We sell garden equipment online, straight to households, and want our own robotic lawn mower for family gardens.
It ships by parcel carrier, so transit damage and returned machines come out of our margin.

1. It mows 800 m² within a 12-hour day, unattended, with no wire or markers laid in the garden.
2. It mows for 2 hours on a charge and parks itself on our existing charging station. The station's tongue is 58 mm wide and 20 mm high with 3 mm corners, centred 113 mm above the lawn, with a slot 3 mm wide and 5 mm deep along the middle of its underside. Its two sprung contacts, 29 mm apart and 108 mm above the lawn, grip upright blades 0.8 mm thick and 10 mm high. It supplies 25.2 V at 2.5 A.
3. It works on slopes up to 30% and stays where it stops.
4. The user sets the cutting height without tools, at least from 25 to 50 mm, in steps of 10 mm or finer.
5. It stays outdoors all season and is hosed clean: IP66.
6. It meets IEC 60335-2-107. One push from above stops it, and the cutter stands still within 2 seconds of a stop or a lift.
7. No damage from a 150 N knock on the nose, a 150 N push on the stop control, or a one-handed lift with a jerk of twice its weight.
8. At most 12 kg and 600 x 430 x 320 mm, to keep the carton in the carrier's normal rate.
9. Our returns desk changes wheels, battery and damaged outer parts with hand tools, without a new leak test of the electronics.
10. 100,000 a year, at a factory cost of no more than 330 euros.
11. The maker is a consumer-goods firm with moulding, painting and assembly halls. It buys from the usual metal, rubber, wire, sheet, machining, extrusion, foam, electronics and motor suppliers.

## Design

**What the lawn and the slope ask**

At 0.4 m/s with a cut 180 mm wide, two hours cover 2 x 3,600 x 0.4 x 0.18 = 518 m². Two charges give 1,037 m², which leaves 23% for overlap and turns on 800 m². A 6 Ah battery takes 2.4 hours at the station's 2.5 A, and somewhat longer as the current tapers, so the job fits into the day.

I plan for 10.9 kg, or 107 N. On 30% the slope pulls back with 107 x 0.287 = 31 N. With a tenth of the weight for rolling through grass, the wheels must push with about 41 N.

**Large wheels in front, battery in the tail**

Two driven wheels steer by their difference in speed, and two casters trail. Driven wheels at the back would grip better uphill, but then the 80 mm casters would meet every lawn edge first. I put the 245 mm wheels in front. The price is traction: with the centre of mass estimated at 73 mm behind the axle and 141 mm high, the drive wheels carry 102 x (300 - 73 - 42) / 300 = 63 N uphill. They need a friction of up to 0.65, so the tyres get two staggered rows of 16 lugs.

The 0.7 kg battery lies between the casters, 261 mm behind the axle. The casters can drop, so they don't hold the tail down. Without them the centre of mass is estimated at 64 mm behind the axle, and 103 N x 64 mm = 6.6 N·m stands against the 6 N·m of both motors at rated torque in reverse, just enough if the wheels are stuck on level ground. With the battery over the axle this would fall to about 4.8 N·m and the tail would hop. At peak torque, in a hard start backwards or nose-down on the slope it still can, so the controller has to limit reverse torque and braking.

**A motor in each hub, without gears**

Each wheel needs 41 N x 0.1225 m / 2 = 2.5 N·m at 31 rpm. A small motor at 3,000 rpm would need a reduction near 100:1, whose teeth take every kerb knock and whose oil needs another seal. I choose a gearless outer-rotor motor, 3 N·m rated and 5 peak. It costs more copper and magnets but leaves less to come back.

The magnets run 0.6 mm from the stator. That rules out a plastic housing: drum and cover are die-cast A380, with their bearing seats turned. Two 6001 bearings carry them on a hollow 303 steel axle, and the 5 mm motor lead leaves through its bore. A flat that lies on a steel clamp takes the torque. At 5 N·m, one half of the flat presses on the clamp with 5 N·m / 2.6 mm = 1,900 N, which four screws share; their threads in the tub have to be tested for it.

The tyre is TPE moulded over a PP-GF30 core. Both sides use the same parts, so one set of tools makes both drive wheels.

**One light disc, set to the right**

A rigid bar would throw its full inertia at a stone. Three 2.4 g blades on a PA6-GF30 disc swing back instead. A bought 50 W motor drives the disc directly: 0.17 N·m at 2,800 rpm. The disc's axis lies 112 mm behind the drive axle and 25 mm right of centre, between hub motors and casters. Along a wall on the right, a strip of about 75 mm stays uncut.

A PP shield covers the disc. A child's hand or foot fits under the nose, 67 mm above the lawn, so distance alone can't guard front and rear. A comb of 51 teeth therefore runs all round and reaches 6 mm below the blades, with gaps of about 7 mm; whether it lets grass in, and keeps a foot off the blades, has to be tested. At the highest cut it ends 54 mm above the lawn and a hand still passes beneath, so the instructions tell the user to keep children off the lawn while it mows. That doesn't guard a hand: the comb must reach lower at high cuts, or a sensor must stop the blade first.

**Forty millimetres in one turn of a knob**

A motorised lift would add a motor, a driver and a position sensor, and the cost aim has no room for them. A knob turns an acetal cam whose ramp lowers the deck by 40 mm over 320°. Nine detents, 40° apart, give 20 to 60 mm in steps of 5.

The deck slides on two 8 mm steel rods. The cam lifts it 29 mm to one side of them, and the bushes' middles are 44 mm apart, so it would jam only at a friction of 44 / (2 x 29) = 0.76. Acetal on steel stays far below that.

**One dry box instead of a sealed skin**

Sealing the outer skin would mean gaskets round dial, button, port and camera, and repairs to the skin would disturb them. Instead a PP-GF30 tub with a lid holds the main board and the computer. A 3 mm silicone gasket is squeezed by 0.7 mm under 13 screws. An O-ring seals the knob's spindle, a rubber bellows the deck's opening, and a membrane vent evens out the pressure.

No cable passes the lid. Nine sealed sockets in the tub's floor take the outside leads, and a tenth mates with the battery in its own bay. Outside the tub the panel board is potted; the lamp and stop boards still need a varnish. The tub's mould opens vertically, so posts, bosses and ribs stand upright with draft; only the nose's screw holes need a slide.

**Finding its way**

Satellite positioning alone suffers beside the house and under trees, so a forward camera of 140° backs it up. The antenna lies high in the tail under plastic, which lets the signal through.

**Skin, nose and stop button**

The shell is ASA, 2.8 mm thick, because it stands in the sun for years; PP would weather well with additives but takes paint poorly. Nose and tail get knocked, so bumper and rear skirt are PP. A floating bumper with switches would sense contact directly. The fixed one saves those parts, and a knock is read from motor current and an inertial sensor instead. A beam between its lower screws backs the bumper.

The stop button measures 42 x 55 mm and will be hit on its corners. It slides on an 8 mm steel pin in two bushes, whose middles are 30 mm apart. At a friction of 0.3 it would jam only when pressed 30 / 0.6 = 50 mm off centre, and its corners lie at 32. Two normally closed switches lead to a latch that shorts all three motors. When either caster drops, a second latch brakes the blade.

**Building it and taking it apart**

Sockets, rods, cam, deck and boards go into the tub from above, then the lid. Nose, battery, casters, bellows, shield and skirt follow. The shell comes as a finished unit on six screws from below, then the wheels, and the disc last. A wheel comes off with four clamp screws and one plug. The casters swivel aside to free the battery hatch and the shell's rear screws.

**Check against the brief**

- 800 m² in a day: to be tested; 1,037 m² in two charges on paper. Navigation without a wire: to be tested.
- 2 hours: not shown. The 55 W are an estimate, which the blade motor at full load and the computer use up before the wheels turn. Cells of 2.55 Ah would give 110 Wh / 55 W = 2.0 hours, with no reserve for the drive home. With 3 Ah cells the pack gives 6 Ah x 21.6 V / 55 W = 2.4 hours, and takes somewhat longer to charge. That leaves 130 Wh / 2 h - 55 W = 10 W for holding the wheel brakes open and for the drive home: to be tested. With 15% of its capacity gone the pack lasts 2.0 hours, so it needs larger cells unless the draw proves lower.
- Charging station: fit met, driving onto it to be tested. The port's throat is 62 x 24 mm at its mouth, with a 2.4 mm centring rib and 0.8 x 10 mm contact blades.
- 30% slope: torque met for a straight climb at 10.9 kg, 2.5 of 3 N·m; with brakes, at up to 12 kg, it takes 2.8, so the drag in grass has to be measured; turns and grip on wet grass to be tested. Staying put: missed. The shorted motors creep, at an estimated 0.2 m/s, and with the power off the wheels turn freely. Each drive wheel needs a spring-applied brake that holds 31 N x 0.1225 m / 2 = 1.9 N·m without power, and a reserve for the weight it adds, at some cost and battery charge. Whether the tail stays down when the brakes close nose-down on the slope has to be tested.
- Cutting height: met, 20 to 60 mm in steps of 5, against 25 to 50 in steps of 10.
- IP66: to be tested.
- IEC 60335-2-107 and the 2-second stop: to be tested; after a lift at the nose, missed. It is seen only as a tilt, and a sensor for it has to be worked out. At high cuts a hand passes under the comb, which must reach lower, or a sensor must stop the blade first. At the tail either caster brakes the blade, since a partial lift can leave the other standing. A caster's sensor lets go after a drop of 7 mm, so whether hollows then interrupt the cut too often has to be tested.
- 150 N on nose and button, and the 214 N lift by the plate under the tail: to be tested.
- Size: met, 545 x 385 x 285 of 600 x 430 x 320 mm. Mass: 10.9 kg without the wheel brakes, which leaves 1.1 kg for them: to be checked once they are chosen.
- Parcel: packing has to be designed and drop-tested. The 130 Wh battery exceeds the 100 Wh up to which the dangerous-goods rules are eased, so the carrier has to be asked for its rate.
- Repairs: met for wheels, casters, blades and skin; the nose parts need the wheels off first, and the nose band the shell too. A battery change leaves the tub shut, but its own bay then relies on the refitted gasket: to be tested. The blade motor needs the lid opened, and so a new leak test.
- 100,000 a year: moulding, die casting and stamping suit it. Cost: not costed; a priced parts list has to be set against the 330 euros. The hand-set height, the fixed bumper and the shared wheel parts serve it.

**It still creeps, and can cut when its nose is lifted**

The model that follows lacks the wheel brakes and the sensor for the nose's lift. How the brakes fit into the hubs has to be worked out too, and both hold up its release, as does the gap under the comb.

design.py (build123d, millimetres) builds the pieces and their assembly, and ends with product, the parts list, where each made piece names the folder of its shop programs. Its other words: bodies: what moves as one, the first standing still; joins: how the copies of a body hold; joints: a tree, each at 0 in the pose drawn; holds_by: the pair that keeps a setting, or hand, or load; stops: copies that meet at the end of a range; followers: pushed along until they touch; rolls: how it runs on the floor; springs: their two ends; cables: drawn only; order: each copy with the way it comes from, and how far; show: about six seconds of the product at work; along: threaded on before the wire is fixed; slings: cloth or cord fast to two bodies; in_place: wound, tied or threaded where it sits; yearly: how many are made in a year; spec: the ratings, loads, sizes and flows of such a product; drives: what moves each axis. Part 1 of 4:

FILE: design.py
"""Robotic lawn mower, 545 x 385 x 285: two hub-motor wheels in front, two casters behind, one disc with three swinging blades.

The nose points to -x, the mower's right is +y, the drive axle lies at x = 0 and the lawn at z = 0.
"""

from functools import cache
from math import atan2, cos, hypot, radians, sin, sqrt, tan

from build123d import *


# ---------------------------------------------------------------- sizes: general
WALL = 2.8  # outer panels
THIN = 2.0  # small mouldings and ribs
DRAFT, SHUT_OFF = 1.0, 5  # of walls, and of faces on which the halves of a mould meet
COVE, ROOT, LEAST_ROOT = WALL / 2, WALL / 4, 0.5  # radii in the inside corners of walls, at the roots of ribs and bosses, and where these stand close
PRESS = 0.09  # interference of bushes and bearings in mouldings
SEAM_GAP, SEAM_SLOPE = 0.3, 0.5  # the joint under the shell rises inward: it sheds water, and lets nose and skirt leave their moulds
GATE_PIN, GATE_POCKET = 2.6, 0.8  # a gate on a hidden pin; the depth of the pocket that takes its vestige
FLOOR = 0.7 * WALL  # what is left of a wall over a boss's hole
AXLE_Z = 122.5
WHEEL_R = 122.5
ARCH_R, ARCH_BEVEL, ARCH_Y = 132, 9, 160
# Thread-forming screws: (diameter, length); the boss is 2.2 d across, its pilot hole 0.76 d
TINY, SMALL, MEDIUM, LARGE = (2.2, 6.5), (2.9, 9.5), (3.5, 13), (4.2, 16)

# ---------------------------------------------------------------- sizes: skin
# One row a station, round the right half from nose to tail: the seam under the shell, the crease, the rim of the top opening
SEAM = [(-178, 0, 168), (-175, 66, 168), (-164, 129, 168), (-146, 172, 168), (-110, 190, 168), (-55, 194, 167), (10, 195, 164),
        (80, 194, 162), (150, 186, 164), (225, 168, 169), (293, 147, 173), (340, 116, 175), (361, 60, 176), (366, 0, 176)]
CREASE = [(-160, 0, 195), (-157, 61, 196), (-147, 116, 202), (-127, 150, 216), (-97, 163, 239), (-49, 167, 262), (10, 168, 273),
          (78, 168, 261), (149, 164, 235), (222, 155, 222), (288, 138, 219), (332, 108, 218), (352, 57, 218), (356, 0, 218)]
OPENING = [(-87, 0, 228), (-86, 42, 228), (-82, 79, 229), (-69, 106, 231), (-47, 122, 233), (-13, 131, 235), (30, 134, 237),
           (85, 133, 239), (146, 126, 238), (206, 116, 235), (262, 104, 232), (302, 86, 231), (316, 47, 230), (318, 0, 230)]
DECK_CROWN = [11, 11, 9, 5, -1, -7, -9, -6, -1, 2, 3, 4, 4, 4]  # over the chord from crease to opening; hollow beside the arches
PANEL_AT = [0.12, 0.12, 0.13, 0.19, 0.38, 0.62, 0.7, 0.65, 0.55, 0.5, 0.5, 0.5, 0.5, 0.5]  # the fine step round the camera
PANEL_STEP = [0.6, 0.6, 0.6, 0.6, 0.6, 0.3, 0, 0, 0, 0, 0, 0, 0, 0]
SIDE_KNEE = [0.6, 0.6, 0.6, 0.62, 0.7, 0.82, 0.88, 0.84, 0.72, 0.62, 0.6, 0.6, 0.6, 0.6]  # how full the side is: its knee as a share of its height
CREASE_ROUND = 4
COVE_REACH = 2  # how far the round in a crease of the inside runs up each wall
LEDGE_Z = 218  # the top cover stands on this ledge
LEDGE_WINDOWS = [[(-72, -40), (-52, -98), (-20, -112), (178, -104), (178, 108), (-20, 112), (-52, 98), (-72, 40)], [(198, -60), (282, -50), (282, 50), (198, 60)]]
SHELL_POSTS = [(-129, 124, 196), (156, 146, 212), (335, 62, 206)]  # x, y and the height at which the shell meets the chassis

# Top cover: the edge of its table, and the knee of its flank as (share inward, share upward)
TABLE = [(-60, 0, 245), (-59, 35, 245), (-55, 65, 245), (-46, 88, 245), (-30, 103, 245), (-5, 112, 245), (32, 117, 246),
         (85, 119, 247), (141, 117, 249), (196, 109, 251), (246, 98, 253), (277, 79, 255), (286, 42, 256), (288, 0, 256)]
FLANK_IN = [0.3, 0.3, 0.3, 0.3, 0.3, 0.3, 0.35, 0.45, 0.6, 0.7, 0.75, 0.8, 0.8, 0.8]
FLANK_UP = [0.78, 0.78, 0.78, 0.75, 0.72, 0.7, 0.65, 0.55, 0.4, 0.3, 0.22, 0.18, 0.18, 0.18]
TABLE_Z, TABLE_MIDDLE, COVER_GAP = 258, 170, 0.9
FOOT_CHAMFER = 1.2  # clears the round at the foot of the shell's tray
WELL_Z, WELL_X, MOAT_R = 250, 103, 103  # the sunk field round dial and keypad
VENTS, VENT_PITCH, VENT_X, VENT_FOOT = 22, 4, (-82, -72), (-88, 229.5)  # each slot runs out as a groove, down to the rim
COVER_SCREWS = [(-72, -68), (-72, 68), (135, -116), (135, 116), (292, -55), (292, 55)]

# Nose: (height, set back from the seam at the front, set back at the corner)
NOSE = [(150, 0.8, -1.0), (130, 2.0, -2.0), (110, 3.4, -2.6), (96, 4.0, -2.8), (87, 2.8, -3.0), (79, 1.6, -3.0), (67, 3.4, -0.5)]
BUMPER_EDGE = [(138, 158.5, 14), (169, 93, 12), (200, 93, 0), (200, 40, 0)]  # y, z, corner radius
BEAM_X, BEAM_Z = -143, 92  # a beam between the bumper's lower screws takes a knock
BAND_SCREW, BUMPER_SCREWS = (155, 140), [(134, 140), (86, BEAM_Z)]  # y, z
NOSE_LUG_X, NOSE_SEAT = -142, 1  # each boss stands this deep in a seat of the tub's lug
GATE_TAB = (SEAM[0][0] + WALL + 2.7, 0, SEAM[0][2] + 5.5)
NOSE_CORNER, SKIRT_CORNER = 10, 8  # radii of their lower corners at the arches
NOSE_END_X, SKIRT_END_X = -112, 102  # where both run out, inside the arches

# Rear skirt: four lines, each point as (way round the seam from the tail, height, set back from the seam)
SKIRT_BROW = [(0, 155, 6.5), (25, 155, 6.5), (50, 155, 6.5), (66, 156, 6), (72, 158, 5.5), (77, 161, 4.5), (82, 164, 3.5), (96, 165, 3), (125, 164, 2.5), (160, 160, 2), (200, 155, 1.5),
              (240, 150, 1.5), (262, 148, 1.5), (272, 140, 1.5), (284, 128, 2), (294, 116, 2), (304, 114, 2), (335, 114, 2), (375, 114, 2)]
SKIRT_STEP = [(0, 113, 0), (25, 113, 0), (50, 113, 0), (66, 113, 0), (73, 126, 2), (79, 146, 4.5), (84, 160, 4.5), (96, 160, 4), (125, 159, 3.5), (160, 154, 3), (200, 146, 2.5),
              (240, 139, 2.5), (263, 135, 2.5), (272, 116, 3), (284, 90, 3), (294, 66, 3), (304, 65, 3), (335, 65, 3), (375, 65, 3)]
SKIRT_RECESS = [(0, 103, 7.5), (25, 103, 7.5), (50, 103, 7.5), (72, 103, 7.5), (82, 121, 8), (88, 141, 9), (92, 154, 9), (100, 155, 9), (125, 154, 9), (160, 149, 8), (200, 141, 7.5),
                (238, 134, 7.5), (257, 130, 7.5), (264, 112, 7), (275, 86, 6), (284, 63, 5.5), (302, 62.5, 4), (335, 62.5, 4), (375, 62.5, 4)]
SKIRT_HEM = [(0, 74, 0.5), (25, 74, 0.5), (50, 74, 0.5), (72, 75, 0), (82, 75, 0), (88, 76, -0.5), (93, 76, -1), (101, 77, -1.5), (125, 78, -5), (160, 80, -8), (200, 82, -7),
             (238, 83, -1), (257, 83, 3), (264, 78, 4), (275, 68, 5.5), (284, 60, 6), (302, 60, 5), (335, 60, 5), (375, 60, 5)]
SKIRT_Z, SKIRT_TUCK = 56, 0.13  # its lower edge, and how the hem tucks in
SKIRT_TAB, TAIL_TAB = (150, 169, 161.6), (339.5, 32, 126)  # x, y and top of the tabs that are screwed under the tub
TAB_T, GRIP_X, GRIP_Y = 2.5, 344.5, 52

# Charging port
PORT_X, PORT_Z, PORT_SIZE, PORT_CORNER = -175.3, 116, (106, 42), 10
PORT_MOUTH, THROAT, THROAT_X, THROAT_Z = (96, 33), (62, 24), -161, 113
PORT_END_X, PORT_EAR_X, PORT_SCREW_Y = -137, -160, 61
CONTACT_Y, CONTACT_Z, CONTACT_T, CONTACT_X, CONTACT_SCREW_Y = 14.5, 108, 0.8, -127, 24
CONTACT_W, CONTACT_LENGTH, CONTACT_BEND, CONTACT_NOSE = 10, 30, 1.2, 3.5
TERMINAL_Y, TERMINAL_T, TERMINAL_WASHER = 33, 0.8, (3.2, 7, 0.5)  # screw, nut and wave washer press metal on metal

# Camera pod
POD_FRONT, POD_SPLIT, POD_BACK, POD_Z, POD_TOP = -148, -139, -111, 200, 250
POD_HALF, POD_FLARE, POD_LEAN = 30.5, 0.12, 0.18  # half width at the front foot, its growth rearward, its loss upward
LENS_Z, STRIP_Z, STRIP_SIZE, GLASS_X = 223.5, 238, (42, 3.6), -139
FLUTES, FLUTE_PITCH = 20, 2  # of the light strip
STRIP_T, FACE_T, FACE_KNEE, FACE_HOLLOW, FACE_FIELD = 2, 3.6, 208, 1.6, (210, 233.5)  # its front is hollowed between foot and brow
WINDOW = [(-19.5, LENS_Z - 9), (19.5, LENS_Z - 9), (17.5, LENS_Z + 5.5), (-17.5, LENS_Z + 5.5)]
POD_SCREWS, POD_POST_Z, TONGUE, TONGUE_Z = [(-128, -19), (-128, 19)], 225, (3, 1.6, 2), (209, 242)

# Dial, keypad, stop button
DIAL = (46, 65)
DIAL_R, DRUM_Z, RING_Z, DIAL_TOP, SCALE_Z, KNOB_R = 94, 255.5, 259.5, 284.5, 279, 26
DRUM_FOOT_Z, DIAL_SCREW_R, LAMP_BOARD_R, LAMP_SCREW_R = 232, 62, (70, 88), 77
DIAL_GATE_R = DIAL_SCREW_R + 2.65  # on the foot of a boss
CONSOLE, CONSOLE_SIZE, CONSOLE_Z = (43, -74), (114, 70), 252.5
KEYPAD, KEYPAD_SIZE = (19, -74), (58, 62)
KEYS = [(0, -74 + 14 * k) for k in (-1.5, -0.5, 0.5, 1.5)]
DISPLAY, DISPLAY_SIZE = (27, -74), (21, 28)
STOP, STOP_SIZE, STOP_TOP, STOP_FLOOR, STOP_TRAVEL = (75, -74), (42, 55), 262.5, 241, 3
PANEL_BOARD, PANEL_BOARD_SIZE, PANEL_BOARD_Z = (20, -74), (60, 64), 244  # its top face
PANEL_SOCKETS = {"inlet": ("Panel plug", 27, -96, 0), "lamp": ("Lamp plug", 27, -50, 0), "stop": ("Sealed plug", 43, -74, 90)}  # kind, x, y, turn
POT_Z, POT_GAP, POTTING = 237, 0.4, 4  # a wall round the panel board is filled with resin, which shuts keys and display in
LAMP_LEAD = (77, -109)  # by radius and angle
PANEL_SCREWS = [(x, -74 + y) for x in (11, 43) for y in (-26, 26)]
KEYPAD_T, KEY_WINDOW, KNOB_FLANGE_Z = 0.25, (12, 12), 273.6  # the foil gives under 5 N
# The button slides on a steel pin in two bushes: at a friction of 0.3 it would lock 50 off centre, and its corners lie at 32
STOP_PIN, STOP_SOCKET, STOP_GUIDE, STOP_GUIDE_D, STOP_WAIST_Z, STOP_DRAIN = (8, 60), 11, (206, 246), 16.6, 226, (STOP[0] + 18.5, STOP[1])
# A peg under each end presses its switch by 2: it opens after 0.8 and bottoms after 2.1
SWITCH, PLUNGER, SWITCH_PITCH, PEG_D, PEG_GAP = (13.3, 5.3, 8.5), (1.8, 11.2), 5.08, 3, 1
SWITCHES, STOP_SCREWS, STOP_LEAD = [(STOP[0], STOP[1] + y) for y in (-15.5, 15.5)], [(STOP[0], STOP[1] + y) for y in (-25, 25)], (STOP[0] - 11, STOP[1] + 16)
STOP_BOARD_SIZE, STOP_BOARD_HOLE, STOP_BOARD_Z = (30, 60), 19, 227  # its top face

# ---------------------------------------------------------------- sizes: wheels, along their axis from the tyre's inner face
TREAD_Y, TREAD_W = 153, 35
LUGS, LUG_ROOT, LUG_TIP, TYRE_R, BAND_R, BAND_W = 16, 11, 4.5, 111.5, 116, 11
CAP_R, CAP_DISH, CAP_GROOVES = 95.5, (70.5, 59), 4
WHEEL_TURN = {1: 11.25, -1: 26}
WEB_Z, WEB_T, WHEEL_SCREW_R, CAP_SCREW_R, CAP_GATE_R, PILOT_D = 24, 3, 25, 82, 42, 36
# Hub motor
DRUM_R, DRUM_FOOT, DRUM_FLANGE, MAGNET_SEAT, BOLT_R = 63, -16, (71, 6), (120, 12), 66.5
HUB_BEARING, INNER_BEARING_Z, OUTER_BEARING_Z = (12, 28, 8), -18, 12  # 6001-2RS
HUB_SEAT = HUB_BEARING[1] - 0.012  # M7
HUB_SEAL = (12, 22, 5)  # ISO 6194 lip seal
AXLE_END, AXLE_FLAT, AXLE_FLAT_R, AXLE_BORE, AXLE_COLLAR, STATOR_SEAT, STATOR_FIT = -87, (-80, -50), 4.2, 6, (16.8, 2), 15, 0.04
AXLE_D, JOURNAL_D, JOURNAL_LEAD = 11.5, 11.99, (-30, -28)  # bearing and lip seal pass the shank freely; the inner rings slide on g6 journals
AXLE_NOSE = 30  # it finds the drum's bearing before the magnets reach the stator
WAVE_WASHER, WAVE_GAP = (12.2, 15.8, 0.8), 0.6  # preloads both bearings, and takes up the lengths' tolerances
LEAD_HOLE, LEAD_SLANT, LEAD_BUSH = (5.8, -11), 45, (3, 8)  # its diameter, and where it meets the axis; where its sleeve starts, and how long that is
SPOT_FACE = (6.4, 8.8)  # the lead's hole starts on it: its diameter, and how far along the hole it lies from the axis
SPIGOT_D, O_RING_GROOVE, O_RING_ROOT, O_RING_Z, SEAL_Z, COVER_BACK = 119.94, 2.7, 117, -13.2, -24.5, -20

# Casters
CASTER, TRAIL, CASTER_R, CASTER_W = (281, 85), 19, 40, 48
CASTER_CAP_FLAT = 15  # from the axis; it keeps the gate off the bore that the cap is pressed into
WELD_PINS = (60, 132)  # each half has its pins at these angles, and holes opposite
STEM_D, STEM_TOP, STEM_KNEE, STEM_OFFSET, STEM_BEND = 8, 185, 98, 33, 12
CASTER_BEARING, TOWER_Z, CASTER_DROP = (8, 22, 7), 118, 10  # 608-2RS
TOWER_WAIST_Z, BUSH, COLLAR, MAGNET, RETAINER = 141, (8, 12, 10), (8, 16, 8), (6, 3), (8, 12.4, 0.8)

# ---------------------------------------------------------------- sizes: cutting height and deck
HEIGHTS, LIFT, KNOB_TURN = 9, 40, 320  # 20 to 60 mm in steps of 5; drawn at 60
SPINDLE_FLAT, SPINDLE_D, KNOB_FOOT, SPINDLE_TOP, SPINDLE_SHOULDER = 4.3, 12, 230, 265, 213.8
CAM_Z, CAM_R, RAMP_R, PIVOT_D = 136.5, 31, 28, 12
DECK_REACH, DECK_BEARING = 77, -31  # from the dial's axis to the blade's
DECK = (DIAL[0] + DECK_REACH * cos(radians(DECK_BEARING)), DIAL[1] + DECK_REACH * sin(radians(DECK_BEARING)))
FINGER_Z, FINGER_R = 185, 2
DETENT_R, DETENT_AT, DETENT_FLOOR, BALL_D, BALL_Z, LUG_ANGLE = 22, 90, 117, 6, 134.7, 200
DETENT_SPRING, STOP_SPRING = (6, 0.8, 15.75), (15, 1.1, STOP_TOP - THIN - STOP_GUIDE[1])  # outside, wire, fitted length
END_PLAY, ROD_FLOAT = 0.5, 0.8  # of cam, rods and deck between tub and lid; of the second rod toward the first
# The spindle's O-ring: bore and height of its seat; length and angle of the lead-in, which a collar of the cam fills behind it
GLAND, GLAND_LEAD = (SPINDLE_D + 3.2, 2.6), (1.6, 18)
GLAND_Z = SPINDLE_SHOULDER + END_PLAY + GLAND_LEAD[0]
ROD_AT, ROD, ROD_Z, SLEEVE_Z = (20, 46), (8, 120), 117, (175, 229)
CUP_Z, CUP_R, CUP_FLANGE_Z, OPENING_R, SPIGOT_Z = 80, 31.5, 187, 36, 114
BAND_Z, CUFF, FOLDS = SPIGOT_Z + 3, (2, 8), 4  # the bellows' band; thickness and height of its lower cuff
MOTOR_D, MOTOR_LENGTH, MOTOR_PILOT, MOTOR_SCREW_R, SHAFT_D, SHAFT_END = 48, 62, 22, 18, 8, 66.5
MOTOR_SEAL, MOTOR_GROOVE = (42, 1.5), (2, 1.15)  # O-ring under the motor's face; width and depth of its groove
CUT_Z, CUT_R, SHIELD_R, DISC_R, DISC_SCREW_R, HUB_D = 60, 90, 98, 76, 15, 16
COMB_Z, COMB_TEETH, COMB_TOOTH = CUT_Z - 6, 51, 5  # a comb all round the shield passes grass, and stops fingers and toes
BLADE, BLADE_HOLE, BLADE_TIP, BLADE_BEVEL = (35, 18, 0.6), 6.3, 25, 15
BLADE_R = round(sqrt(CUT_R**2 - (BLADE[1] / 2) ** 2) - BLADE_TIP, 1)

# ---------------------------------------------------------------- sizes: chassis
TUB = [(-120, -106), (190, -106), (250, -60), (315, -60), (315, 60), (250, 60), (190, 106), (-120, 106)]
TUB_CORNER, TUB_WALL, FLOOR_Z, FLANGE_Z, RIM_Z, FLANGE_W = 18, 2.8, 130.7, 162, 168, 16
FLOOR_TOP, FLANGE_TOP = FLOOR_Z + TUB_WALL, FLANGE_Z + 2.5
GASKET, SQUEEZE = (3, 3), 0.7
LID_Z, LID_WALL, LID_EDGE, HOOD, HOOD_Z = 190, 2.8, 1.8, [(7, -35), (168, -35), (168, 101.5), (7, 101.5)], 221.3
TURRET_D, TURRET_Z = 28, 240.8  # over each guide rod
LID_SCREWS = [(326, 0), *((x, side * y) for x, y in ((-131, 45), (-85, 117), (5, 117), (95, 117), (180, 117), (262, 71)) for side in (1, -1))]
EARS = [[(-144, 72), (-112, 72), (-112, 122), (-128, 162), (-144, 162)], [(136, 112), (176, 112), (174, 162), (160, 175), (140, 175)]]
TAIL_EAR = [(243, -70), (266, -103), (300, -103), (347.5, -69), (347.5, 69), (300, 103), (266, 103), (243, 70)]
LUG_T, POST_TOP, LUG_Y, LEG_Y, LEG_HEEL = 3, 2.8, (108, 161), (74, 96), -80
LUG_GUSSETS = [((-140, 112), (-112, 98), 146), ((-140, 155), (-104, 100), 150)]  # from, to, and the height of the lower edge
GUSSETS = [((144, 104), (144, 160), 144), ((168, 104), (168, 160), 144), ((CASTER[0], 58), CASTER, 133), ((232, 68), CASTER, 133), ((306, GRIP_Y), (GRIP_X, GRIP_Y), 133), (CASTER, (324, 72), 146)]
CLAMP, CLAMP_Y, CLAMP_SCREWS = (35, 29.8, 3), TREAD_Y + sum(AXLE_FLAT) / 2, [(x, y) for x in (-10.5, 10.5) for y in (-8, 8)]
CLAMP_Z = AXLE_Z - AXLE_FLAT_R
SADDLE_Z = CLAMP_Z + 0.2  # short of the clamp, so that this squeezes the axle
# The battery lies between the casters, where its weight holds the tail down; pushed home, it mates with a socket in the bay's roof
BAY, BAY_SIZE, BAY_Z, BAY_CORNER = (261, 0), (78, 86), 104, 8  # on the middle of its wall
HATCH_Z, HATCH_T, HATCH_REACH = BAY_Z - 2.5, 2.8, 8.4
HATCH_SIDES = [(0, BAY_SIZE[0] / 2, 0), (180, BAY_SIZE[0] / 2, 0), *((turn, BAY_SIZE[1] / 2, along) for turn in (90, 270) for along in (-22, 22))]  # turn, wall, way along it
BATTERY_SIZE, BATTERY_PLAY, BATTERY_Z, BATTERY_SOCKET = (70, 78, 68), 0.7, HATCH_Z + 2, (BAY[0] - 16, -20)  # 12 cells 18650 of 3 Ah, 6S2P
ROOF_Z = BATTERY_Z + BATTERY_SIZE[2]
PAD, PAD_Y = (60, 20, 3), 18  # foam, squeezed to 2
# Cables: a motor's has 3 x 0.5 and 5 x 0.1 mm2 in thin-wall PUR, the battery's wires 1.5 mm2 each
MOTOR_LEAD, THICK_LEAD, THIN_LEAD, POWER_WIRE = 5, 3.5, 2.5, 2.6
BOARD_WIRE, WIRE_PITCH, POLE_PITCH = 1.5, 4.2, 2  # from lamp and stop board to the panel board's sealed plugs
# Each outside lead is plugged from below into a sealed socket in the tub's floor: x, y, its thread, and the way that the lead leaves
LARGE_SOCKET, SMALL_SOCKET, SOCKET_SEAL, SOCKET_BACK, SOCKET_NOSE, NUT_T = 16, 12, (1, 0.8), 4.8, 15, 3  # the seal: free and squeezed
OUTLET_Z, OUTLET_REACH = -21, 16
FLOOR_SOCKETS = {"right wheel": (-40, 90, LARGE_SOCKET, -90), "left wheel": (-40, -90, LARGE_SOCKET, 90), "charge": (-88, 0, SMALL_SOCKET, 180),
                 "right lift": (196, 74, SMALL_SOCKET, 32), "left lift": (196, -74, SMALL_SOCKET, -32), "antenna": (168, 84, SMALL_SOCKET, 40),
                 "speaker": (-97, 90, SMALL_SOCKET, 90), "camera": (-69, 91, SMALL_SOCKET, 130), "panel": (-72, -91, SMALL_SOCKET, -130)}
RUN_Y, RUN_Z, BATTERY_RUN_Y = 99, 152, -82  # the cables along the tub's sides
FORKS = [(5, RUN_Y, THICK_LEAD), (92, RUN_Y, THICK_LEAD), (92, -RUN_Y, THIN_LEAD), (70, BATTERY_RUN_Y, POWER_WIRE), (100, -62, MOTOR_LEAD)]  # hold them clear of cam and deck
VENT_D = 10
VENT, SPEAKER, ANTENNA, EAR_Z = (232, -40), (-52, 0), (244, 0), 199
SPEAKER_SCREWS, ANTENNA_SCREWS = [(SPEAKER[0], y) for y in (-25, 25)], [(ANTENNA[0] + x, 0) for x in (-32, 32)]
BOARD_T, BOARD_CORNER, VH_PITCH = 1.6, 4, 3.96
MAIN_BOARD, MAIN_BOARD_SIZE, MAIN_BOARD_Z = (-62, 0), (100, 156), 150
MAIN_SCREWS = [(x, side * y) for x, y in ((-106, 73), (-62, 73), (-18, 73), (-18, 36)) for side in (1, -1)]
# Headers with their keyed plugs: length, width, height; and on the main board: kind, x, y, turn. Signal leads of unlike pin-out have unlike numbers of poles
PLUGS = {"Motor plug": (15.7, 7.4, 17), "Power plug": (7.9, 8.5, 16.5), "Speaker plug": (5.9, 4.5, 8), "Sensor plug": (7.9, 4.5, 8), "Pack plug": (9.9, 4.5, 8), "Vision plug": (13.9, 4.5, 8),
         "Signal plug": (17.9, 4.5, 8), "Lamp plug": (8.1, 7, 24), "Sealed plug": (9.1, 8.5, 24), "Panel plug": (11.9, 12.6, 24)}
SOCKETS = {"right wheel": ("Motor plug", -21, 55, 90), "left wheel": ("Motor plug", -21, -55, 90), "blade": ("Motor plug", -21, -18, 90),
           "battery": ("Power plug", -21, 19, 90), "charge": ("Power plug", -88, -70, 0), "pack": ("Pack plug", -19, 4, 90), "speaker": ("Speaker plug", -93, 73, 0),
           "right lift": ("Sensor plug", -77, 73, 0), "left lift": ("Sensor plug", -75, -72, 0), "panel": ("Signal plug", -40, -72, 0), "vision": ("Vision plug", -40, 72, 0)}
VISION, VISION_SIZE, VISION_Z = (188, 0), (56, 90), 142
VISION_SCREWS = [(VISION[0] + x, y) for x in (-23, 23) for y in (-40, 40)]
# A lift sensor lies over each caster's magnet: about 47 mT when the caster stands, 6 when it has dropped by 7 and the sensor lets go, under 4 at 10
LIFT_SENSOR, LIFT_SENSOR_SIZE, LIFT_SENSOR_Z, SENSOR_PITCH = (CASTER[0], CASTER[1] + 11), (28.6, 19, 6.4), STEM_TOP + MAGNET[1] + 3.5, 16
SENSOR_SCREWS = [(LIFT_SENSOR[0] + x * SENSOR_PITCH / 2, side * LIFT_SENSOR[1]) for side in (1, -1) for x in (-1, 1)]


# ---------------------------------------------------------------- helpers
def lean(height, draft=DRAFT):
    """What a drafted wall gains or loses over a height."""
    return abs(height) * tan(radians(draft))


def polar(r, angle, centre=(0, 0)):
    return centre[0] + r * cos(radians(angle)), centre[1] + r * sin(radians(angle))


def round_about(r, count, first=0, centre=(0, 0)):
    return [polar(r, first + 360 * k / count, centre) for k in range(count)]


def mirrored(corners):
    return [(x, -y) for x, y in corners[::-1]]


def both_sides(points):
    """Points of the right side (x, y, ...), and their mirror images."""
    return [(x, side * y, *rest) for x, y, *rest in points for side in (1, -1)]


def outline(corners, radius=0, grow=0, plane=Plane.XY):
    """A face through corners (x, y) or (x, y, radius), counter-clockwise, rounded and grown outward."""
    points, edges, ends = [Vector(c[0], c[1]) for c in corners], [], []
    for k, corner in enumerate(points):
        before, after = (corner - points[k - 1]).normalized(), (points[(k + 1) % len(points)] - corner).normalized()
        turn = atan2(before.cross(after).Z, before.dot(after))
        out = (before + after).normalized().cross(Vector(0, 0, 1))
        tip, r = corner + out * (grow / cos(turn / 2)), corners[k][2] if len(corners[k]) > 2 else radius
        r = max(r + (grow if turn > 0 else -grow), 0.4) if r else 0
        reach = r * tan(abs(turn) / 2)
        ends.append((tip - before * reach, tip + after * reach))
        if r:
            edges.append(Edge.make_tangent_arc(ends[-1][0], before, ends[-1][1]))
    edges += [Edge.make_line(ends[k - 1][1], ends[k][0]) for k in range(len(ends)) if (ends[k - 1][1] - ends[k][0]).length > 1e-6]
    face = Face(Wire(edges))
    return plane * (face if face.normal_at().Z > 0 else -face)


def oblong(centre, size):
    return [(centre[0] + a * size[0] / 2, centre[1] + b * size[1] / 2) for a, b in ((-1, -1), (1, -1), (1, 1), (-1, 1))]


def block(corners, radius, foot, tip, grow=0, draft=DRAFT, plane=Plane.XY):
    """An outline at height foot, drawn to height tip and narrowing by the draft."""
    face = outline(corners, radius, grow, plane.offset(foot))
    face = face if tip > foot else -face
    return Solid.extrude_taper(face, plane.z_dir * (tip - foot), draft) if draft else Solid.extrude(face, plane.z_dir * (tip - foot))


def post(at, d, tip, foot, draft=DRAFT, plane=Plane.XY):
    """A round post or hole of diameter d at height tip, which widens by the draft toward height foot."""
    base = Plane(plane.from_local_coords((at[0], at[1], tip)), z_dir=plane.z_dir * (1 if foot > tip else -1))
    if draft:
        return Solid.make_cone(d / 2, d / 2 + lean(foot - tip, draft), abs(foot - tip), base)
    return Solid.make_cylinder(d / 2, abs(foot - tip), base)


def boss(at, screw, face, foot, plane=Plane.XY):
    return post(at, 2.2 * screw[0], face, foot, plane=plane)


def pilot(at, screw, face, floor, plane=Plane.XY):
    """The cored hole that a thread-forming screw cuts into."""
    return post(at, round(0.76 * screw[0], 1) - lean(face - floor, 0.5), floor, face + (0.2 if face > floor else -0.2), 0.55, plane)


def press_seat(at, d, mouth, floor):
    """A bore that grips a round part of diameter d: a lead-in, the least draft, and a straight land at its floor."""
    r, inward = (d - PRESS) / 2, 1 if floor > mouth else -1
    lip, land = mouth + inward * 1.2, floor - inward * (2.9 if d < 15 else 1.2)
    return turned([(0, mouth - inward), (r + 0.5, mouth - inward), (r + 0.5, mouth), (r + lean(lip - land, 0.6), lip), (r, land), (r, floor), (0, floor)], at)


def passage(at, screw, one, other, plane=Plane.XY):
    """The clearance hole for a screw."""
    return post(at, screw[0] + 0.5, one, other, 0, plane)


def rib(start, end, foot, tip, thick=THIN, draft=0.6):
    """An upright rib from start to end, thick at height foot."""
    along = Vector(*end) - Vector(*start)
    return block(oblong((along.length / 2, 0), (along.length, thick)), 0, foot, tip, draft=draft, plane=Plane((*start, 0), along, (0, 0, 1)))


def fence(corners, radius, foot, tip, inner, outer, draft=DRAFT):
    """A wall round an outline, between two offsets from it at height tip; it thickens toward height foot."""
    spread = lean(tip - foot, draft)
    return block(corners, radius, foot, tip, outer + spread, draft) - block(corners, radius, tip, foot, inner, draft)


def sector(centre, r0, r1, a0, a1, foot, tip):
    return block([polar(r0, a0, centre), polar(r1, a0, centre), polar(r1, a1, centre), polar(r0, a1, centre)], 0, foot, tip)


def half_section(points):
    """Half the section of a round piece, from points (r, z) or (r, z, corner radius)."""
    return outline(points, plane=Plane.XZ)


def turned(points, at=(0, 0)):
    return Pos(*at) * Solid.revolve(half_section(points), 360, Axis.Z)


def clipped(solids, body):
    """What of each solid lies inside a body: bosses and ribs end within the wall that carries them."""
    return [part for solid in solids for part in (solid & body).solids()]


def inside_corners(part, edges):
    """Those of the edges at which two faces of a part meet in a notch."""
    edges, met, corners = set(edges), {}, []
    for face in part.faces():
        for edge in (edge for edge in face.edges() if edge in edges):
            normal = face.normal_at(edge @ 0.5)
            if edge in met and (normal.cross(met[edge]).dot(edge % 0.5) < 0 and normal.get_angle(met[edge]) > 40):
                corners.append(edge)
            met[edge] = normal
    return corners


def blend(builder, radius=ROOT, above=None, select=Select.NEW):
    """Rounds the inside corners that the last feature has made with the rest, or those of them above a height."""
    fillet([edge for edge in inside_corners(builder.part, builder.edges(select)) if above is None or edge.center().Z > above], radius)


def rounded_end(solid, radius, end, axis=Axis.Z):
    """A solid whose edges are rounded at its first (0) or last (-1) end along an axis."""
    return solid.fillet(radius, solid.edges().group_by(axis)[end])


def flip(p):
    return Vector(p.X, -p.Y, p.Z)


def ring(rows, steps=4):
    """A fair line through the stations of the right half, at finer steps; rows of plain numbers are faired alike."""
    if not isinstance(rows[0], tuple):
        return [p.X for p in ring([(v, 0, 0) for v in rows], steps)]
    points = [Vector(p) for p in rows]
    points += [flip(p) for p in points[-2:0:-1]]
    poles, n = points, len(points)
    for _ in range(30):
        poles = [poles[k] + points[k] - (poles[k - 1] + poles[k] * 4 + poles[(k + 1) % n]) / 6 for k in range(n)]
    weights = lambda t: ((1 - t) ** 3, 3 * t**3 - 6 * t * t + 4, 3 * (t + t * t - t**3) + 1, t**3)
    return [sum((poles[(k // steps + j - 1) % n] * (w / 6) for j, w in enumerate(weights(k % steps / steps))), Vector()) for k in range((len(rows) - 1) * steps + 1)]


def tangents(rail):
    """The way along a rail that starts on the centre plane; it ends there too, or runs out."""
    points = [flip(rail[1]), *rail, flip(rail[-2]) if abs(rail[-1].Y) < 1e-6 else rail[-1]]
    return [(b - a).normalized() for a, b in zip(points, points[2:])]


def inset(rails, depth, hand=1):
    """The rails of a surface moved inward by depth, mitred at each crease."""
    ways, normals = [tangents(rail) for rail in rails], []
    for k in range(len(rails) - 1):
        normals.append([(s + t).cross(b - a).normalized() * hand for a, b, s, t in zip(rails[k], rails[k + 1], ways[k], ways[k + 1])])
    return [[p + (m + n) * (depth / (1 + m.dot(n))) for p, m, n in zip(rail, normals[max(k - 1, 0)], normals[min(k, len(normals) - 1)])] for k, rail in enumerate(rails)]


def moved_in(rail, depth, z=None, rise=0):
    """A rail drawn in by depth as seen from above, and set at height z or raised."""
    hand = 1 if rail[0].X < 0 else -1
    return [Vector(p.X, p.Y, p.Z + rise if z is None else z) + Vector(t.Y, -t.X).normalized() * depth * hand for p, t in zip(rail, tangents(rail))]


def arc_rails(start, knee, end, shares=None):
    """Five rails on the arcs that leave start toward knee and reach end; shares: the part of each arc to take."""
    shares = shares or [(0, 1)] * len(start)
    place = lambda a, b, c, t: a * (1 - t) ** 2 + b * (2 * t * (1 - t)) + c * t * t
    return [[place(a, b, c, t0 + (t1 - t0) * k / 4) for a, b, c, (t0, t1) in zip(start, knee, end, shares)] for k in range(5)]


def short_of(corner, knee, reach):
    """The share of each arc that lies within reach of the corner where it ends."""
    return [reach / (2 * (c - k).length) for c, k in zip(corner, knee)]


def toward(rail, other, reach):
    """A rail moved by reach toward another."""
    return [p + (q - p).normalized() * reach for p, q in zip(rail, other)]


def rail_wire(rail):
    """A rail and its mirror image as one wire."""
    if abs(rail[-1].Y) > 1e-6:
        points = [flip(p) for p in rail[:0:-1]] + rail
        return Wire(Edge.make_spline(points, parameters=list(range(len(points)))))
    halves = [rail, [flip(p) for p in rail[::-1]]]
    return Wire([Edge.make_spline(h, [(h[1] - flip(h[1])) / 2, (flip(h[-2]) - h[-2]) / 2], parameters=list(range(len(h))), scale=False) for h in halves])


def skin(*bands, hollow=False):
    """A solid lofted band after band; a band is a list of rails, creased against the next.
    The last rail joins the first (hollow), or flat faces close both."""
    wires, faces, last = [], [], None
    for band in (*bands, bands[0][:1]) if hollow else bands:
        if wires and max((p - q).length for p, q in zip(band[0], last)) > 1e-6:
            faces += Shell.make_loft([wires[-1], rail_wire(band[0])], ruled=True).faces()
        wires += [rail_wire(rail) for rail in band]
        if len(band) > 1:
            faces += Shell.make_loft(wires[-len(band):]).faces()
        last = band[-1]
    if not hollow:
        faces += [Face(wire if wire.is_closed else wire.close()) for wire in (wires[0], wires[-1])]
    solid = Solid(Shell(faces + [Face(rim) for rim in Wire.combine(open_edges(faces), tol=1e-4)]))
    return solid.fix() if solid.volume > 0 else Solid(solid.wrapped.Reversed())


def open_edges(faces):
    shell = Shell(faces)
    edges = [edge for face in shell.faces() for edge in face.edges()]
    return [edge for edge in shell.edges() if sum(edge.is_same(other) for other in edges) == 1]


def cut_off(rails, x):
    """Open rails, each run out to the plane at x."""
    return [[*rail[:-1], rail[-1] + (rail[-1] - rail[-2]) * ((x - rail[-1].X) / (rail[-1].X - rail[-2].X))] for rail in rails]


# ---------------------------------------------------------------- shell
@cache
def shell_lines():
    """Seam, knee of the side, crease, knee of the deck, opening and foot of the tray."""
    seam, crease, opening = ring(SEAM), ring(CREASE), ring(OPENING)
    side = [Vector(s.X + 0.14 * (c.X - s.X), s.Y + 0.14 * (c.Y - s.Y), s.Z + knee * (c.Z - s.Z)) for s, c, knee in zip(seam, crease, ring(SIDE_KNEE))]
    deck = [(c + o) / 2 + Vector(0, 0, crown) for c, o, crown in zip(crease, opening, ring(DECK_CROWN))]
    return seam, side, crease, deck, opening, moved_in(opening, 0.4, LEDGE_Z)


def shell_bands(depth):
    """The shell's surface at a depth under its outside, from the seam to the ledge."""
    seam, side, crease, deck, opening, tray = inset(shell_lines(), depth)
    seam = [Vector(p.X, p.Y, q.Z + SEAM_SLOPE * depth) for p, q in zip(seam, shell_lines()[0])]
    tray = [Vector(p.X, p.Y, LEDGE_Z - depth) for p in tray]
    if 0 < depth < WALL:
        return [arc_rails(seam, side, crease), arc_rails(crease, deck, opening), [tray]]
    reach = COVE_REACH if depth else CREASE_ROUND
    flank, above = arc_rails(seam, side, crease, [(0, 1 - t) for t in short_of(crease, side, reach)]), short_of(crease, deck, reach)
    if depth:
        roof = arc_rails(crease, deck, opening, [(t0, 1 - t1) for t0, t1 in zip(above, short_of(opening, deck, reach))])
        return [flank, arc_rails(flank[-1], crease, roof[0]), roof, arc_rails(roof[-1], opening, toward(opening, tray, reach)), [tray]]
    border = arc_rails(crease, deck, opening, list(zip(above, ring(PANEL_AT))))
    panel = arc_rails(crease, deck, opening, [(t + 0.015, 1) for t in ring(PANEL_AT)])
    panel = [[p - Vector(0, 0, step * (1 - k / 4)) for p, step in zip(rail, ring(PANEL_STEP))] for k, rail in enumerate(panel)]
    return [flank, arc_rails(flank[-1], crease, border[0]), border, panel, arc_rails(toward(tray, opening, COVE), tray, moved_in(tray, COVE))]


@cache
def shell_room(depth):
    """All that lies under the shell, up to a depth below its outside."""
    bands = shell_bands(depth)
    return skin([moved_in(bands[0][0], -1, 140)], *bands)


@cache
def wheel_arches():
    return [post((0, AXLE_Z), 2 * ARCH_R, side * ARCH_Y, side * 210, 0, Plane.XZ) for side in (1, -1)]


def corner_middle(x, z, radius):
    """The middle of the round between an arch and a panel's lower edge at height z; x: the side of the axle that it lies on."""
    return Vector(x * sqrt((ARCH_R + radius) ** 2 - (AXLE_Z - z - radius) ** 2), z + radius + 0.05)


def arch_corners(x, z, radius):
    """What rounds off a panel's lower corners at the arches."""
    middle = corner_middle(x, z, radius)
    spike = [(middle.X, z - 1), (middle.X, middle.Y), (0, AXLE_Z), (0, z - 1)]
    return [block(spike[::x], 0, side * ARCH_Y, side * 210, draft=0, plane=Plane.XZ) - post((middle.X, middle.Y), 2 * radius + 0.4, -220, 220, 0, Plane.XZ) for side in (1, -1)]


def arch_bevels():
    """A shallow facet along the edge of each arch."""
    flank = shell_room(0).faces()

    def on_side(r, angle, out):
        x, z = polar(r, angle, (0, AXLE_Z))
        return Vector(x, max(p.Y for face in flank for p, _ in face.find_intersection_points(Axis((x, 0, z), (0, 1, 0)))) + out, z)

    angles = range(14, 167, 8)
    rows = [[on_side(ARCH_R - 1, a, -1.3), on_side(ARCH_R + ARCH_BEVEL + 2, a, 0.4), on_side(ARCH_R + ARCH_BEVEL + 2, a, 6), on_side(ARCH_R - 1, a, 6)] for a in angles]
    bevel = Solid.make_loft([Wire.make_polygon(row) for row in rows])
    return [bevel, bevel.mirror(Plane.XZ)]


def pod_footprint():
    half = POD_HALF + POD_FLARE * (POD_BACK - POD_FRONT) - 2.2
    return [(POD_FRONT, -POD_HALF, 3), (-122, -half, 0), (POD_BACK, -half, 3), (POD_BACK, half, 3), (-122, half, 0), (POD_FRONT, POD_HALF, 3)]


def pod_pocket(grow):
    """The pocket in the shell's nose that the camera pod stands in."""
    return block(pod_footprint(), 0, 235, POD_Z - grow, grow + 1)


def lead_notch(foot):
    """The camera's lead leaves here, at the foot of the pod's back."""
    return block(oblong((POD_BACK - 1, 0), (14, 9)), 0, foot, POD_Z + 9, draft=3)


def make_shell():
    with BuildPart() as shell:
        add(skin(*(band[::-1] for band in shell_bands(WALL)[::-1]), *shell_bands(0)))
        add(clipped([pod_pocket(WALL)], shell_room(WALL / 2)))
        blend(shell, 0.4)
        add(clipped([boss((x, y), LARGE, z, 260) for x, y, z in both_sides(SHELL_POSTS)], shell_room(WALL / 2)))
        blend(shell)
        add(arch_bevels(), mode=Mode.SUBTRACT)
        add([pod_pocket(0), *wheel_arches(), post(DIAL, 2 * DIAL_R + 2, DRUM_FOOT_Z - 1, 290)], mode=Mode.SUBTRACT)
        add([block(window, 12, LEDGE_Z - 4, LEDGE_Z + 1, draft=0) for window in LEDGE_WINDOWS], mode=Mode.SUBTRACT)
        add(lead_notch(POD_Z - 4), mode=Mode.SUBTRACT)
        add(clipped([pilot((x, y), LARGE, z, 245) for x, y, z in both_sides(SHELL_POSTS)], shell_room(FLOOR)), mode=Mode.SUBTRACT)
        add([passage(at, MEDIUM, LEDGE_Z - 4, LEDGE_Z + 1) for at in COVER_SCREWS], mode=Mode.SUBTRACT)
        add([post(at, 10.2, POD_POST_Z, POD_Z - 1) for at in POD_SCREWS])
        blend(shell)
        add([hole for at in POD_SCREWS for hole in (post(at, 6.2, POD_POST_Z - WALL, POD_Z - 4), passage(at, SMALL, POD_POST_Z - 4, POD_POST_Z + 1))], mode=Mode.SUBTRACT)
    return shell.part


# ---------------------------------------------------------------- nose and skirt
def u_skin(bands, x, hollow=False):
    """A solid from open rails, which end at the plane at x."""
    return skin(*(cut_off(band, x) for band in bands), hollow=hollow)


def panel(outer, inner, x):
    """A U-shaped panel whose top edge steps in, to a tongue that stands behind the shell's rim."""
    top = outer[0][0]
    tongue = [moved_in(top, depth, rise=rise) for depth, rise in ((WALL + 2.4, -3), (WALL + 3.4, 5.3), (WALL + 1.9, 4.5), (WALL + 0.5, SEAM_SLOPE * (WALL + 0.5)))]
    return u_skin([*([rail] for rail in tongue), *outer, *(band[::-1] for band in inner[::-1])], x, hollow=True)


def tongue_middle(top):
    """Rails down through a panel's tongue, from far above its crest."""
    return [[moved_in(top, WALL + 3.2, 215)], *([moved_in(top, depth, rise=rise)] for depth, rise in ((WALL + 3.2, 4.6), (WALL + 1.2, -0.5), (WALL / 2 + 0.3, -5)))]


@cache
def nose_lines():
    seam = moved_in(ring(SEAM), 0, rise=-SEAM_GAP)
    corner = [min(p.Y / 185, 1) ** 4 for p in seam]
    rails = [[p + (q - p) * (front + (side - front) * share) for p, q, share in zip(moved_in(seam, 0, z), moved_in(seam, 1, z), corner)] for z, front, side in NOSE]
    return [rail[:17] for rail in (seam, *rails)]


def nose_bands(depth):
    rails = [moved_in(rail, depth) for rail in nose_lines()]
    if depth == WALL:
        rails[0] = moved_in(rails[0], 0, rise=-6.5)
    return [rails[:5], rails[4:7], [rails[7]]]


@cache
def nose_room(depth=WALL / 2):
    """All that lies behind the nose, up to a depth under its outside."""
    bands = nose_bands(depth)
    top = nose_lines()[0]
    return u_skin([*tongue_middle(top), bands[0][1:], bands[1], [moved_in(bands[2][0], 0, rise=1)], [moved_in(bands[2][0], 0, 30)]], NOSE_END_X + 2)


@cache
def nose_wall():
    return panel(nose_bands(0), nose_bands(WALL), NOSE_END_X).cut(*wheel_arches())


def bumper_field(grow):
    corners = [(-y, z, r) for y, z, r in BUMPER_EDGE] + BUMPER_EDGE[::-1]
    return block(corners, 0, -200, -90, grow, 0, Plane.YZ)


def make_nose_band():
    (y, z), face = BAND_SCREW, NOSE_LUG_X + NOSE_SEAT
    with BuildPart() as band:
        add(nose_wall())
        add(bumper_field(SEAM_GAP), mode=Mode.SUBTRACT)
        add(block(oblong(GATE_TAB[:2], (1.4, 13)), 0, GATE_TAB[2] - 2, GATE_TAB[2], draft=0))  # the melt enters here
        add(clipped([boss((side * y, z), MEDIUM, face, -175, Plane.YZ) for side in (1, -1)], nose_room()))
        add(clipped([pilot((side * y, z), MEDIUM, face, -165, Plane.YZ) for side in (1, -1)], nose_room(FLOOR)), mode=Mode.SUBTRACT)
    return band.part


def make_bumper():
    screws, face = [(side * y, z) for y, z in BUMPER_SCREWS for side in (1, -1)], NOSE_LUG_X + NOSE_SEAT
    with BuildPart() as bumper:
        add(nose_wall())
        add(bumper_field(0), mode=Mode.INTERSECT)
        add(clipped([boss(at, MEDIUM, face, -180, Plane.YZ) for at in screws], nose_room()))
        add(clipped([boss((side * PORT_SCREW_Y, PORT_Z), SMALL, PORT_EAR_X - THIN, -180, Plane.YZ) for side in (1, -1)], nose_room()))
        add(clipped([block(oblong((0, BEAM_Z), (2 * BUMPER_SCREWS[-1][0], 2.4)), 0, -176, BEAM_X, draft=0.55, plane=Plane.YZ)], nose_room()))
        add(block(oblong((0, PORT_Z), PORT_SIZE), PORT_CORNER, -185, -160, SEAM_GAP + 0.2, 0, Plane.YZ), mode=Mode.SUBTRACT)
        add(arch_corners(-1, NOSE[-1][0], NOSE_CORNER), mode=Mode.SUBTRACT)
        add(clipped([pilot(at, MEDIUM, face, -172, Plane.YZ) for at in screws], nose_room(FLOOR)), mode=Mode.SUBTRACT)
        add([pilot((side * PORT_SCREW_Y, PORT_Z), SMALL, PORT_EAR_X - THIN, PORT_EAR_X - 10.3, Plane.YZ) for side in (1, -1)], mode=Mode.SUBTRACT)
    return bumper.part

@cache
def skirt_lines():
    """Seam, chamfer, brow, both edges of the step, hem and lower edge, from the tail forward."""
    seam = Edge.make_spline([flip(p) for p in ring(SEAM)[-5:-1]] + ring(SEAM)[:24:-1])
    start = seam.param_at_point(SEAM[-1]) * seam.length

    def place(way, z, back):
        p, t = (f(start + way, position_mode=PositionMode.LENGTH) for f in (seam.position_at, seam.tangent_at))
        return Vector(p.X, p.Y if way else 0, z if z > 0 else p.Z + z) + Vector(-t.Y, t.X if way else 0).normalized() * back

    def faired(rows):
        rows = [Vector(row) for row in rows]
        for _ in range(2):
            halves = [p for a, b in zip(rows, rows[1:]) for p in (a, (a + b) / 2)] + rows[-1:]
            rows = [halves[0], *((a + b * 2 + c) / 4 for a, b, c in zip(halves, halves[1:], halves[2:])), halves[-1]]
        return [place(*row) for row in rows]

    top = [[(way, -down, back) for way, _, _ in SKIRT_BROW] for down, back in ((SEAM_GAP, 0), (7, 1.2))]
    edge = [(way, SKIRT_Z, back + SKIRT_TUCK * (z - SKIRT_Z)) for way, z, back in SKIRT_HEM]
    return [faired(rows) for rows in (*top, SKIRT_BROW, SKIRT_STEP, SKIRT_RECESS, SKIRT_HEM, edge)]


def skirt_bands(depth):
    rails = [moved_in(rail, depth) for rail in skirt_lines()]
    return [[rail] for rail in rails[bool(depth):]]


@cache
def skirt_room(depth=WALL / 2):
    """All that lies ahead of the skirt, up to a depth under its outside."""
    bands, top = skirt_bands(depth), skirt_lines()[0]
    return u_skin([*tongue_middle(top)[:-1], *bands[:-1], [moved_in(bands[-1][0], 0, rise=1)], [moved_in(bands[-1][0], 0, 20)]], SKIRT_END_X - 2)


def skirt_tab(x, y, z, width, middle, root):
    """A level tab, drawn forward from the skirt's wall, with a slot for the screw at x, y."""
    tab = block(oblong((y + middle, z - TAB_T / 2), (width, TAB_T)), 0, root, x - 7, lean(root - x, 0.55), 0.55, Plane.YZ)
    return tab - block([(x - 9, y - 2.3, 0), (x + 2, y - 2, 1.9), (x + 2, y + 2, 1.9), (x - 9, y + 2.3, 0)], 0, z - 4, z + 1, draft=0)


def make_skirt():
    tabs = [skirt_tab(*SKIRT_TAB, 40, 14, 250), skirt_tab(*TAIL_TAB, 24, 0, 370)]
    with BuildPart() as skirt:
        add(panel(skirt_bands(0), skirt_bands(WALL), SKIRT_END_X))
        add(wheel_arches(), mode=Mode.SUBTRACT)
        add(arch_corners(1, SKIRT_Z, SKIRT_CORNER), mode=Mode.SUBTRACT)
        add(clipped([*tabs, *(tab.mirror(Plane.XZ) for tab in tabs)], skirt_room()))
    return skirt.part


# ---------------------------------------------------------------- top cover
@cache
def cover_lines():
    """Foot, rim, knee of the flank, edge of the table, knee of its crown, and its level middle."""
    rim, table = moved_in(ring(OPENING), COVER_GAP), ring(TABLE)
    knee = [Vector(r.X + u * (t.X - r.X), r.Y + u * (t.Y - r.Y), r.Z + v * (t.Z - r.Z)) for r, t, u, v in zip(rim, table, ring(FLANK_IN), ring(FLANK_UP))]
    crown = [[Vector(TABLE_MIDDLE + share * (p.X - TABLE_MIDDLE), share * p.Y, TABLE_Z) for p in table] for share in (0.7, 0.35)]
    return moved_in(rim, -0.3, LEDGE_Z), rim, knee, table, *crown


@cache
def cover_hull(depth):
    """The top cover's body at a depth under its outside; rooms run on below its foot."""
    foot, rim, knee, table, crown, middle = inset(cover_lines(), depth)
    foot, middle = moved_in(foot, 0, LEDGE_Z - depth), moved_in(middle, 0, TABLE_Z - depth)
    field = block([(-100, -150), (WELL_X, -150), (WELL_X, 150), (-100, 150)], 0, 270, WELL_Z - depth, 10 + depth * 0.6, 25)
    moat = post(DIAL, 2 * MOAT_R + depth * 1.2, WELL_Z - depth, 270, 45)
    drum = turned([(0, DRUM_FOOT_Z - 8 * depth), (DIAL_R + 0.5 - depth, DRUM_FOOT_Z - 8 * depth), (DIAL_R - depth, DRUM_Z - depth, depth / 2), (47 - depth * 0.8, DRUM_Z - depth, COVE + depth),
                   (45.5 - depth * 0.8, SCALE_Z - depth, depth / 2), (0, SCALE_Z - depth)], DIAL)
    console = block(oblong(CONSOLE, CONSOLE_SIZE), 7, 240, CONSOLE_Z - depth * 0.8, 2 - depth, 9)
    bands = [[foot], arc_rails(rim, knee, table), arc_rails(table, crown, middle)]
    if depth == WALL:
        flank = arc_rails(rim, knee, table, [(t0, 1 - t1) for t0, t1 in zip(short_of(rim, knee, COVE_REACH), short_of(table, knee, COVE_REACH))])
        roof = arc_rails(table, crown, middle, [(t, 1) for t in short_of(table, crown, COVE_REACH)])
        bands = [[foot], arc_rails(toward(rim, foot, COVE_REACH), rim, flank[0]), flank, arc_rails(flank[-1], table, roof[0]), roof]
    elif not depth:
        bands[:1] = [moved_in(foot, FOOT_CHAMFER)], [toward(foot, rim, FOOT_CHAMFER)]
    with BuildPart() as hull:
        add(skin(*bands))
        add([field, moat], mode=Mode.SUBTRACT)
        for solid in (drum, console):
            add(solid)
            if not depth:
                blend(hull, LEAST_ROOT)
    return hull.part


def wheel_room(grow):
    """The drum is cut back for the right wheel; the end of the cut leans, for the mould to shut on"""
    r = WHEEL_R + 4.5 + grow
    return post((0, AXLE_Z), 2 * r, 15 - TREAD_Y, -300, 0, Plane.XZ).split(Plane((0, TREAD_Y - 7 - grow, AXLE_Z + r), z_dir=(0, 1, -lean(1, SHUT_OFF))))


def make_top_cover():
    with BuildPart() as cover:
        add(cover_hull(0))
        add(cover_hull(WALL), mode=Mode.SUBTRACT)
        blend(cover, COVE, above=WELL_Z + 0.5, select=Select.ALL)  # under the step from field to table
        add(wheel_room(0), mode=Mode.SUBTRACT)
        add(clipped([boss(at, MEDIUM, LEDGE_Z, 260) for at in COVER_SCREWS], cover_hull(WALL / 2)))
        blend(cover)
        add([boss(at, SMALL, DRUM_Z - 10, DRUM_Z - 1) for at in round_about(LAMP_SCREW_R, 3, 0, DIAL)])
        blend(cover)
        add([boss(at, SMALL, PANEL_BOARD_Z, CONSOLE_Z - 1.5) for at in PANEL_SCREWS])
        blend(cover)
        # the wall that holds the panel board's potting, with a ledge for the board
        panel_board = oblong(PANEL_BOARD, PANEL_BOARD_SIZE)
        add(fence(panel_board, BOARD_CORNER, CONSOLE_Z - 1.5, POT_Z, POT_GAP, POT_GAP + 1.6))
        add(fence(panel_board, BOARD_CORNER, CONSOLE_Z - 1.6, PANEL_BOARD_Z, -0.6, 1))
        blend(cover, above=PANEL_BOARD_Z + 1)
        # the stop button's well with its drain, the tube for its bushes, collars round its pegs, and the bosses for its board
        add(stop_well(THIN))
        blend(cover)
        add(stop_well(0), mode=Mode.SUBTRACT)
        ends = [(STOP_GUIDE[0] + 1, 1), (STOP_GUIDE[1] - 1, -1)]
        add([post(STOP, STOP_GUIDE_D, end, STOP_FLOOR - 1) for end, _ in ends] + [boss(at, SMALL, STOP_BOARD_Z, STOP_FLOOR - 1) for at in STOP_SCREWS])
        blend(cover)
        add([post(at, PEG_D + 4.4, STOP_FLOOR + 2, STOP_FLOOR - 1) for at in SWITCHES])
        add([post(STOP, 11, STOP_WAIST_Z, end, 0.6) for end, _ in ends], mode=Mode.SUBTRACT)
        add([press_seat(STOP, BUSH[1], end, end + way * (BUSH[2] - 0.8)) for end, way in ends], mode=Mode.SUBTRACT)
        add([post(at, PEG_D + 1.2, STOP_FLOOR - 3, STOP_FLOOR + 3, 0) for at in SWITCHES] + [post(STOP_DRAIN, 4, STOP_FLOOR - 3, STOP_FLOOR + 1, 0)], mode=Mode.SUBTRACT)
        add([pilot(at, SMALL, STOP_BOARD_Z, STOP_FLOOR - THIN) for at in STOP_SCREWS], mode=Mode.SUBTRACT)
        # keypad seat, keys and display
        add(block(oblong(KEYPAD, KEYPAD_SIZE), 4, CONSOLE_Z - KEYPAD_T, CONSOLE_Z + 1, 0.2, 0), mode=Mode.SUBTRACT)
        add([block(oblong(at, KEY_WINDOW), 1, 248, CONSOLE_Z, 0, 0) for at in KEYS], mode=Mode.SUBTRACT)
        add(block(oblong(DISPLAY, DISPLAY_SIZE), 1, 248, CONSOLE_Z, 0, 0), mode=Mode.SUBTRACT)
        # sound slots
        with BuildSketch(Plane.XY.offset(227)):
            with Locations((sum(VENT_X) / 2, 0)), GridLocations(0, VENT_PITCH, 1, VENTS):
                Rectangle(VENT_X[1] - VENT_X[0], VENT_PITCH / 2)
        extrude(amount=20, mode=Mode.SUBTRACT)
        add(vent_grooves(), mode=Mode.SUBTRACT)
        # the knob's opening, and one tick for each cutting height
        add(post(DIAL, 2 * KNOB_R + 1.4, SCALE_Z - 5, SCALE_Z + 1, 0), mode=Mode.SUBTRACT)
        with BuildSketch(Plane.XY.offset(SCALE_Z)):
            with Locations(DIAL), PolarLocations(KNOB_R + 6, HEIGHTS):
                Rectangle(6, 1.2)
        extrude(amount=-0.4, mode=Mode.SUBTRACT)
        add(clipped([pilot(at, MEDIUM, LEDGE_Z, 246) for at in COVER_SCREWS], cover_hull(FLOOR)), mode=Mode.SUBTRACT)
        add([pilot(at, TINY, PANEL_BOARD_Z, PANEL_BOARD_Z + 6) for at in PANEL_SCREWS], mode=Mode.SUBTRACT)
        add([pilot(at, SMALL, DRUM_Z, DRUM_Z - 8.6) for at in round_about(LAMP_SCREW_R, 3, 0, DIAL)], mode=Mode.SUBTRACT)
        add([passage(at, MEDIUM, DRUM_Z - 4, DRUM_Z + 1) for at in round_about(DIAL_SCREW_R, 3, 60, DIAL)], mode=Mode.SUBTRACT)
        add([post(at, 3.6, DRUM_Z - GATE_POCKET, DRUM_Z + 1, 5) for at in round_about(DIAL_GATE_R, 3, 60, DIAL)], mode=Mode.SUBTRACT)  # for the surround's gate
        add(post(polar(*LAMP_LEAD, DIAL), 10, DRUM_Z - 4, DRUM_Z + 1, 0), mode=Mode.SUBTRACT)
    return cover.part


def vent_grooves():
    x, z = VENT_FOOT
    return [block(oblong(((x + VENT_X[0]) / 2, VENT_PITCH * (k - (VENTS - 1) / 2)), (VENT_X[0] - x, VENT_PITCH / 2)), 0, z, z + 15, draft=0) for k in range(VENTS)]


def stop_well(grow):
    return block(oblong(STOP, STOP_SIZE), 6, CONSOLE_Z + (-1 if grow else 1), STOP_FLOOR - grow, 0.6 + grow)


# ---------------------------------------------------------------- dial, keypad and stop button
def make_dial_surround():
    rim, crest = DIAL_R - 0.5, 53
    with BuildPart() as dial:
        revolve(half_section([(42.5, SCALE_Z), (45, SCALE_Z), (crest, DIAL_TOP - 2.4, COVE), (rim - 2.7, 266, COVE), (rim - 2.4, RING_Z), (rim, RING_Z), (rim - 0.5, 267.5, 1.5),
                              (crest, DIAL_TOP + 0.3, 3), (42.5, SCALE_Z + 1.2)]), Axis.Z)
        add(clipped([boss(at, MEDIUM, DRUM_Z, DIAL_TOP) for at in round_about(DIAL_SCREW_R, 3, 60)], turned([(0, 250), (rim, 250), (rim, 266), (crest, DIAL_TOP - 1), (0, DIAL_TOP - 1)])))
        blend(dial)
        add([pilot(at, MEDIUM, DRUM_Z, DRUM_Z + 23) for at in round_about(DIAL_SCREW_R, 3, 60)], mode=Mode.SUBTRACT)
    return dial.part


def make_light_ring():
    """A diffuser, trapped between drum and surround; its lip centres it in the surround."""
    with BuildPart() as light:
        revolve(half_section([(DIAL_R - 4.6, DRUM_Z), (DIAL_R, DRUM_Z), (DIAL_R + 0.8, DRUM_Z + 1), (DIAL_R + 0.75, RING_Z - 0.8), (DIAL_R - 0.3, RING_Z), (DIAL_R - 3.1, RING_Z),
                              (DIAL_R - 3.3, RING_Z + 3), (DIAL_R - 4.8, RING_Z + 3), (DIAL_R - 4.9, DRUM_Z + 1)]), Axis.Z)
    return light.part


def d_shaft(d, foot, tip, draft=0.0):
    """A round shaft with one flat."""
    flat = block(oblong((0.875 * d, 0), (d, 2 * d)), 0, tip, foot, draft=draft)
    return post((0, 0), d, tip, foot, draft) - flat
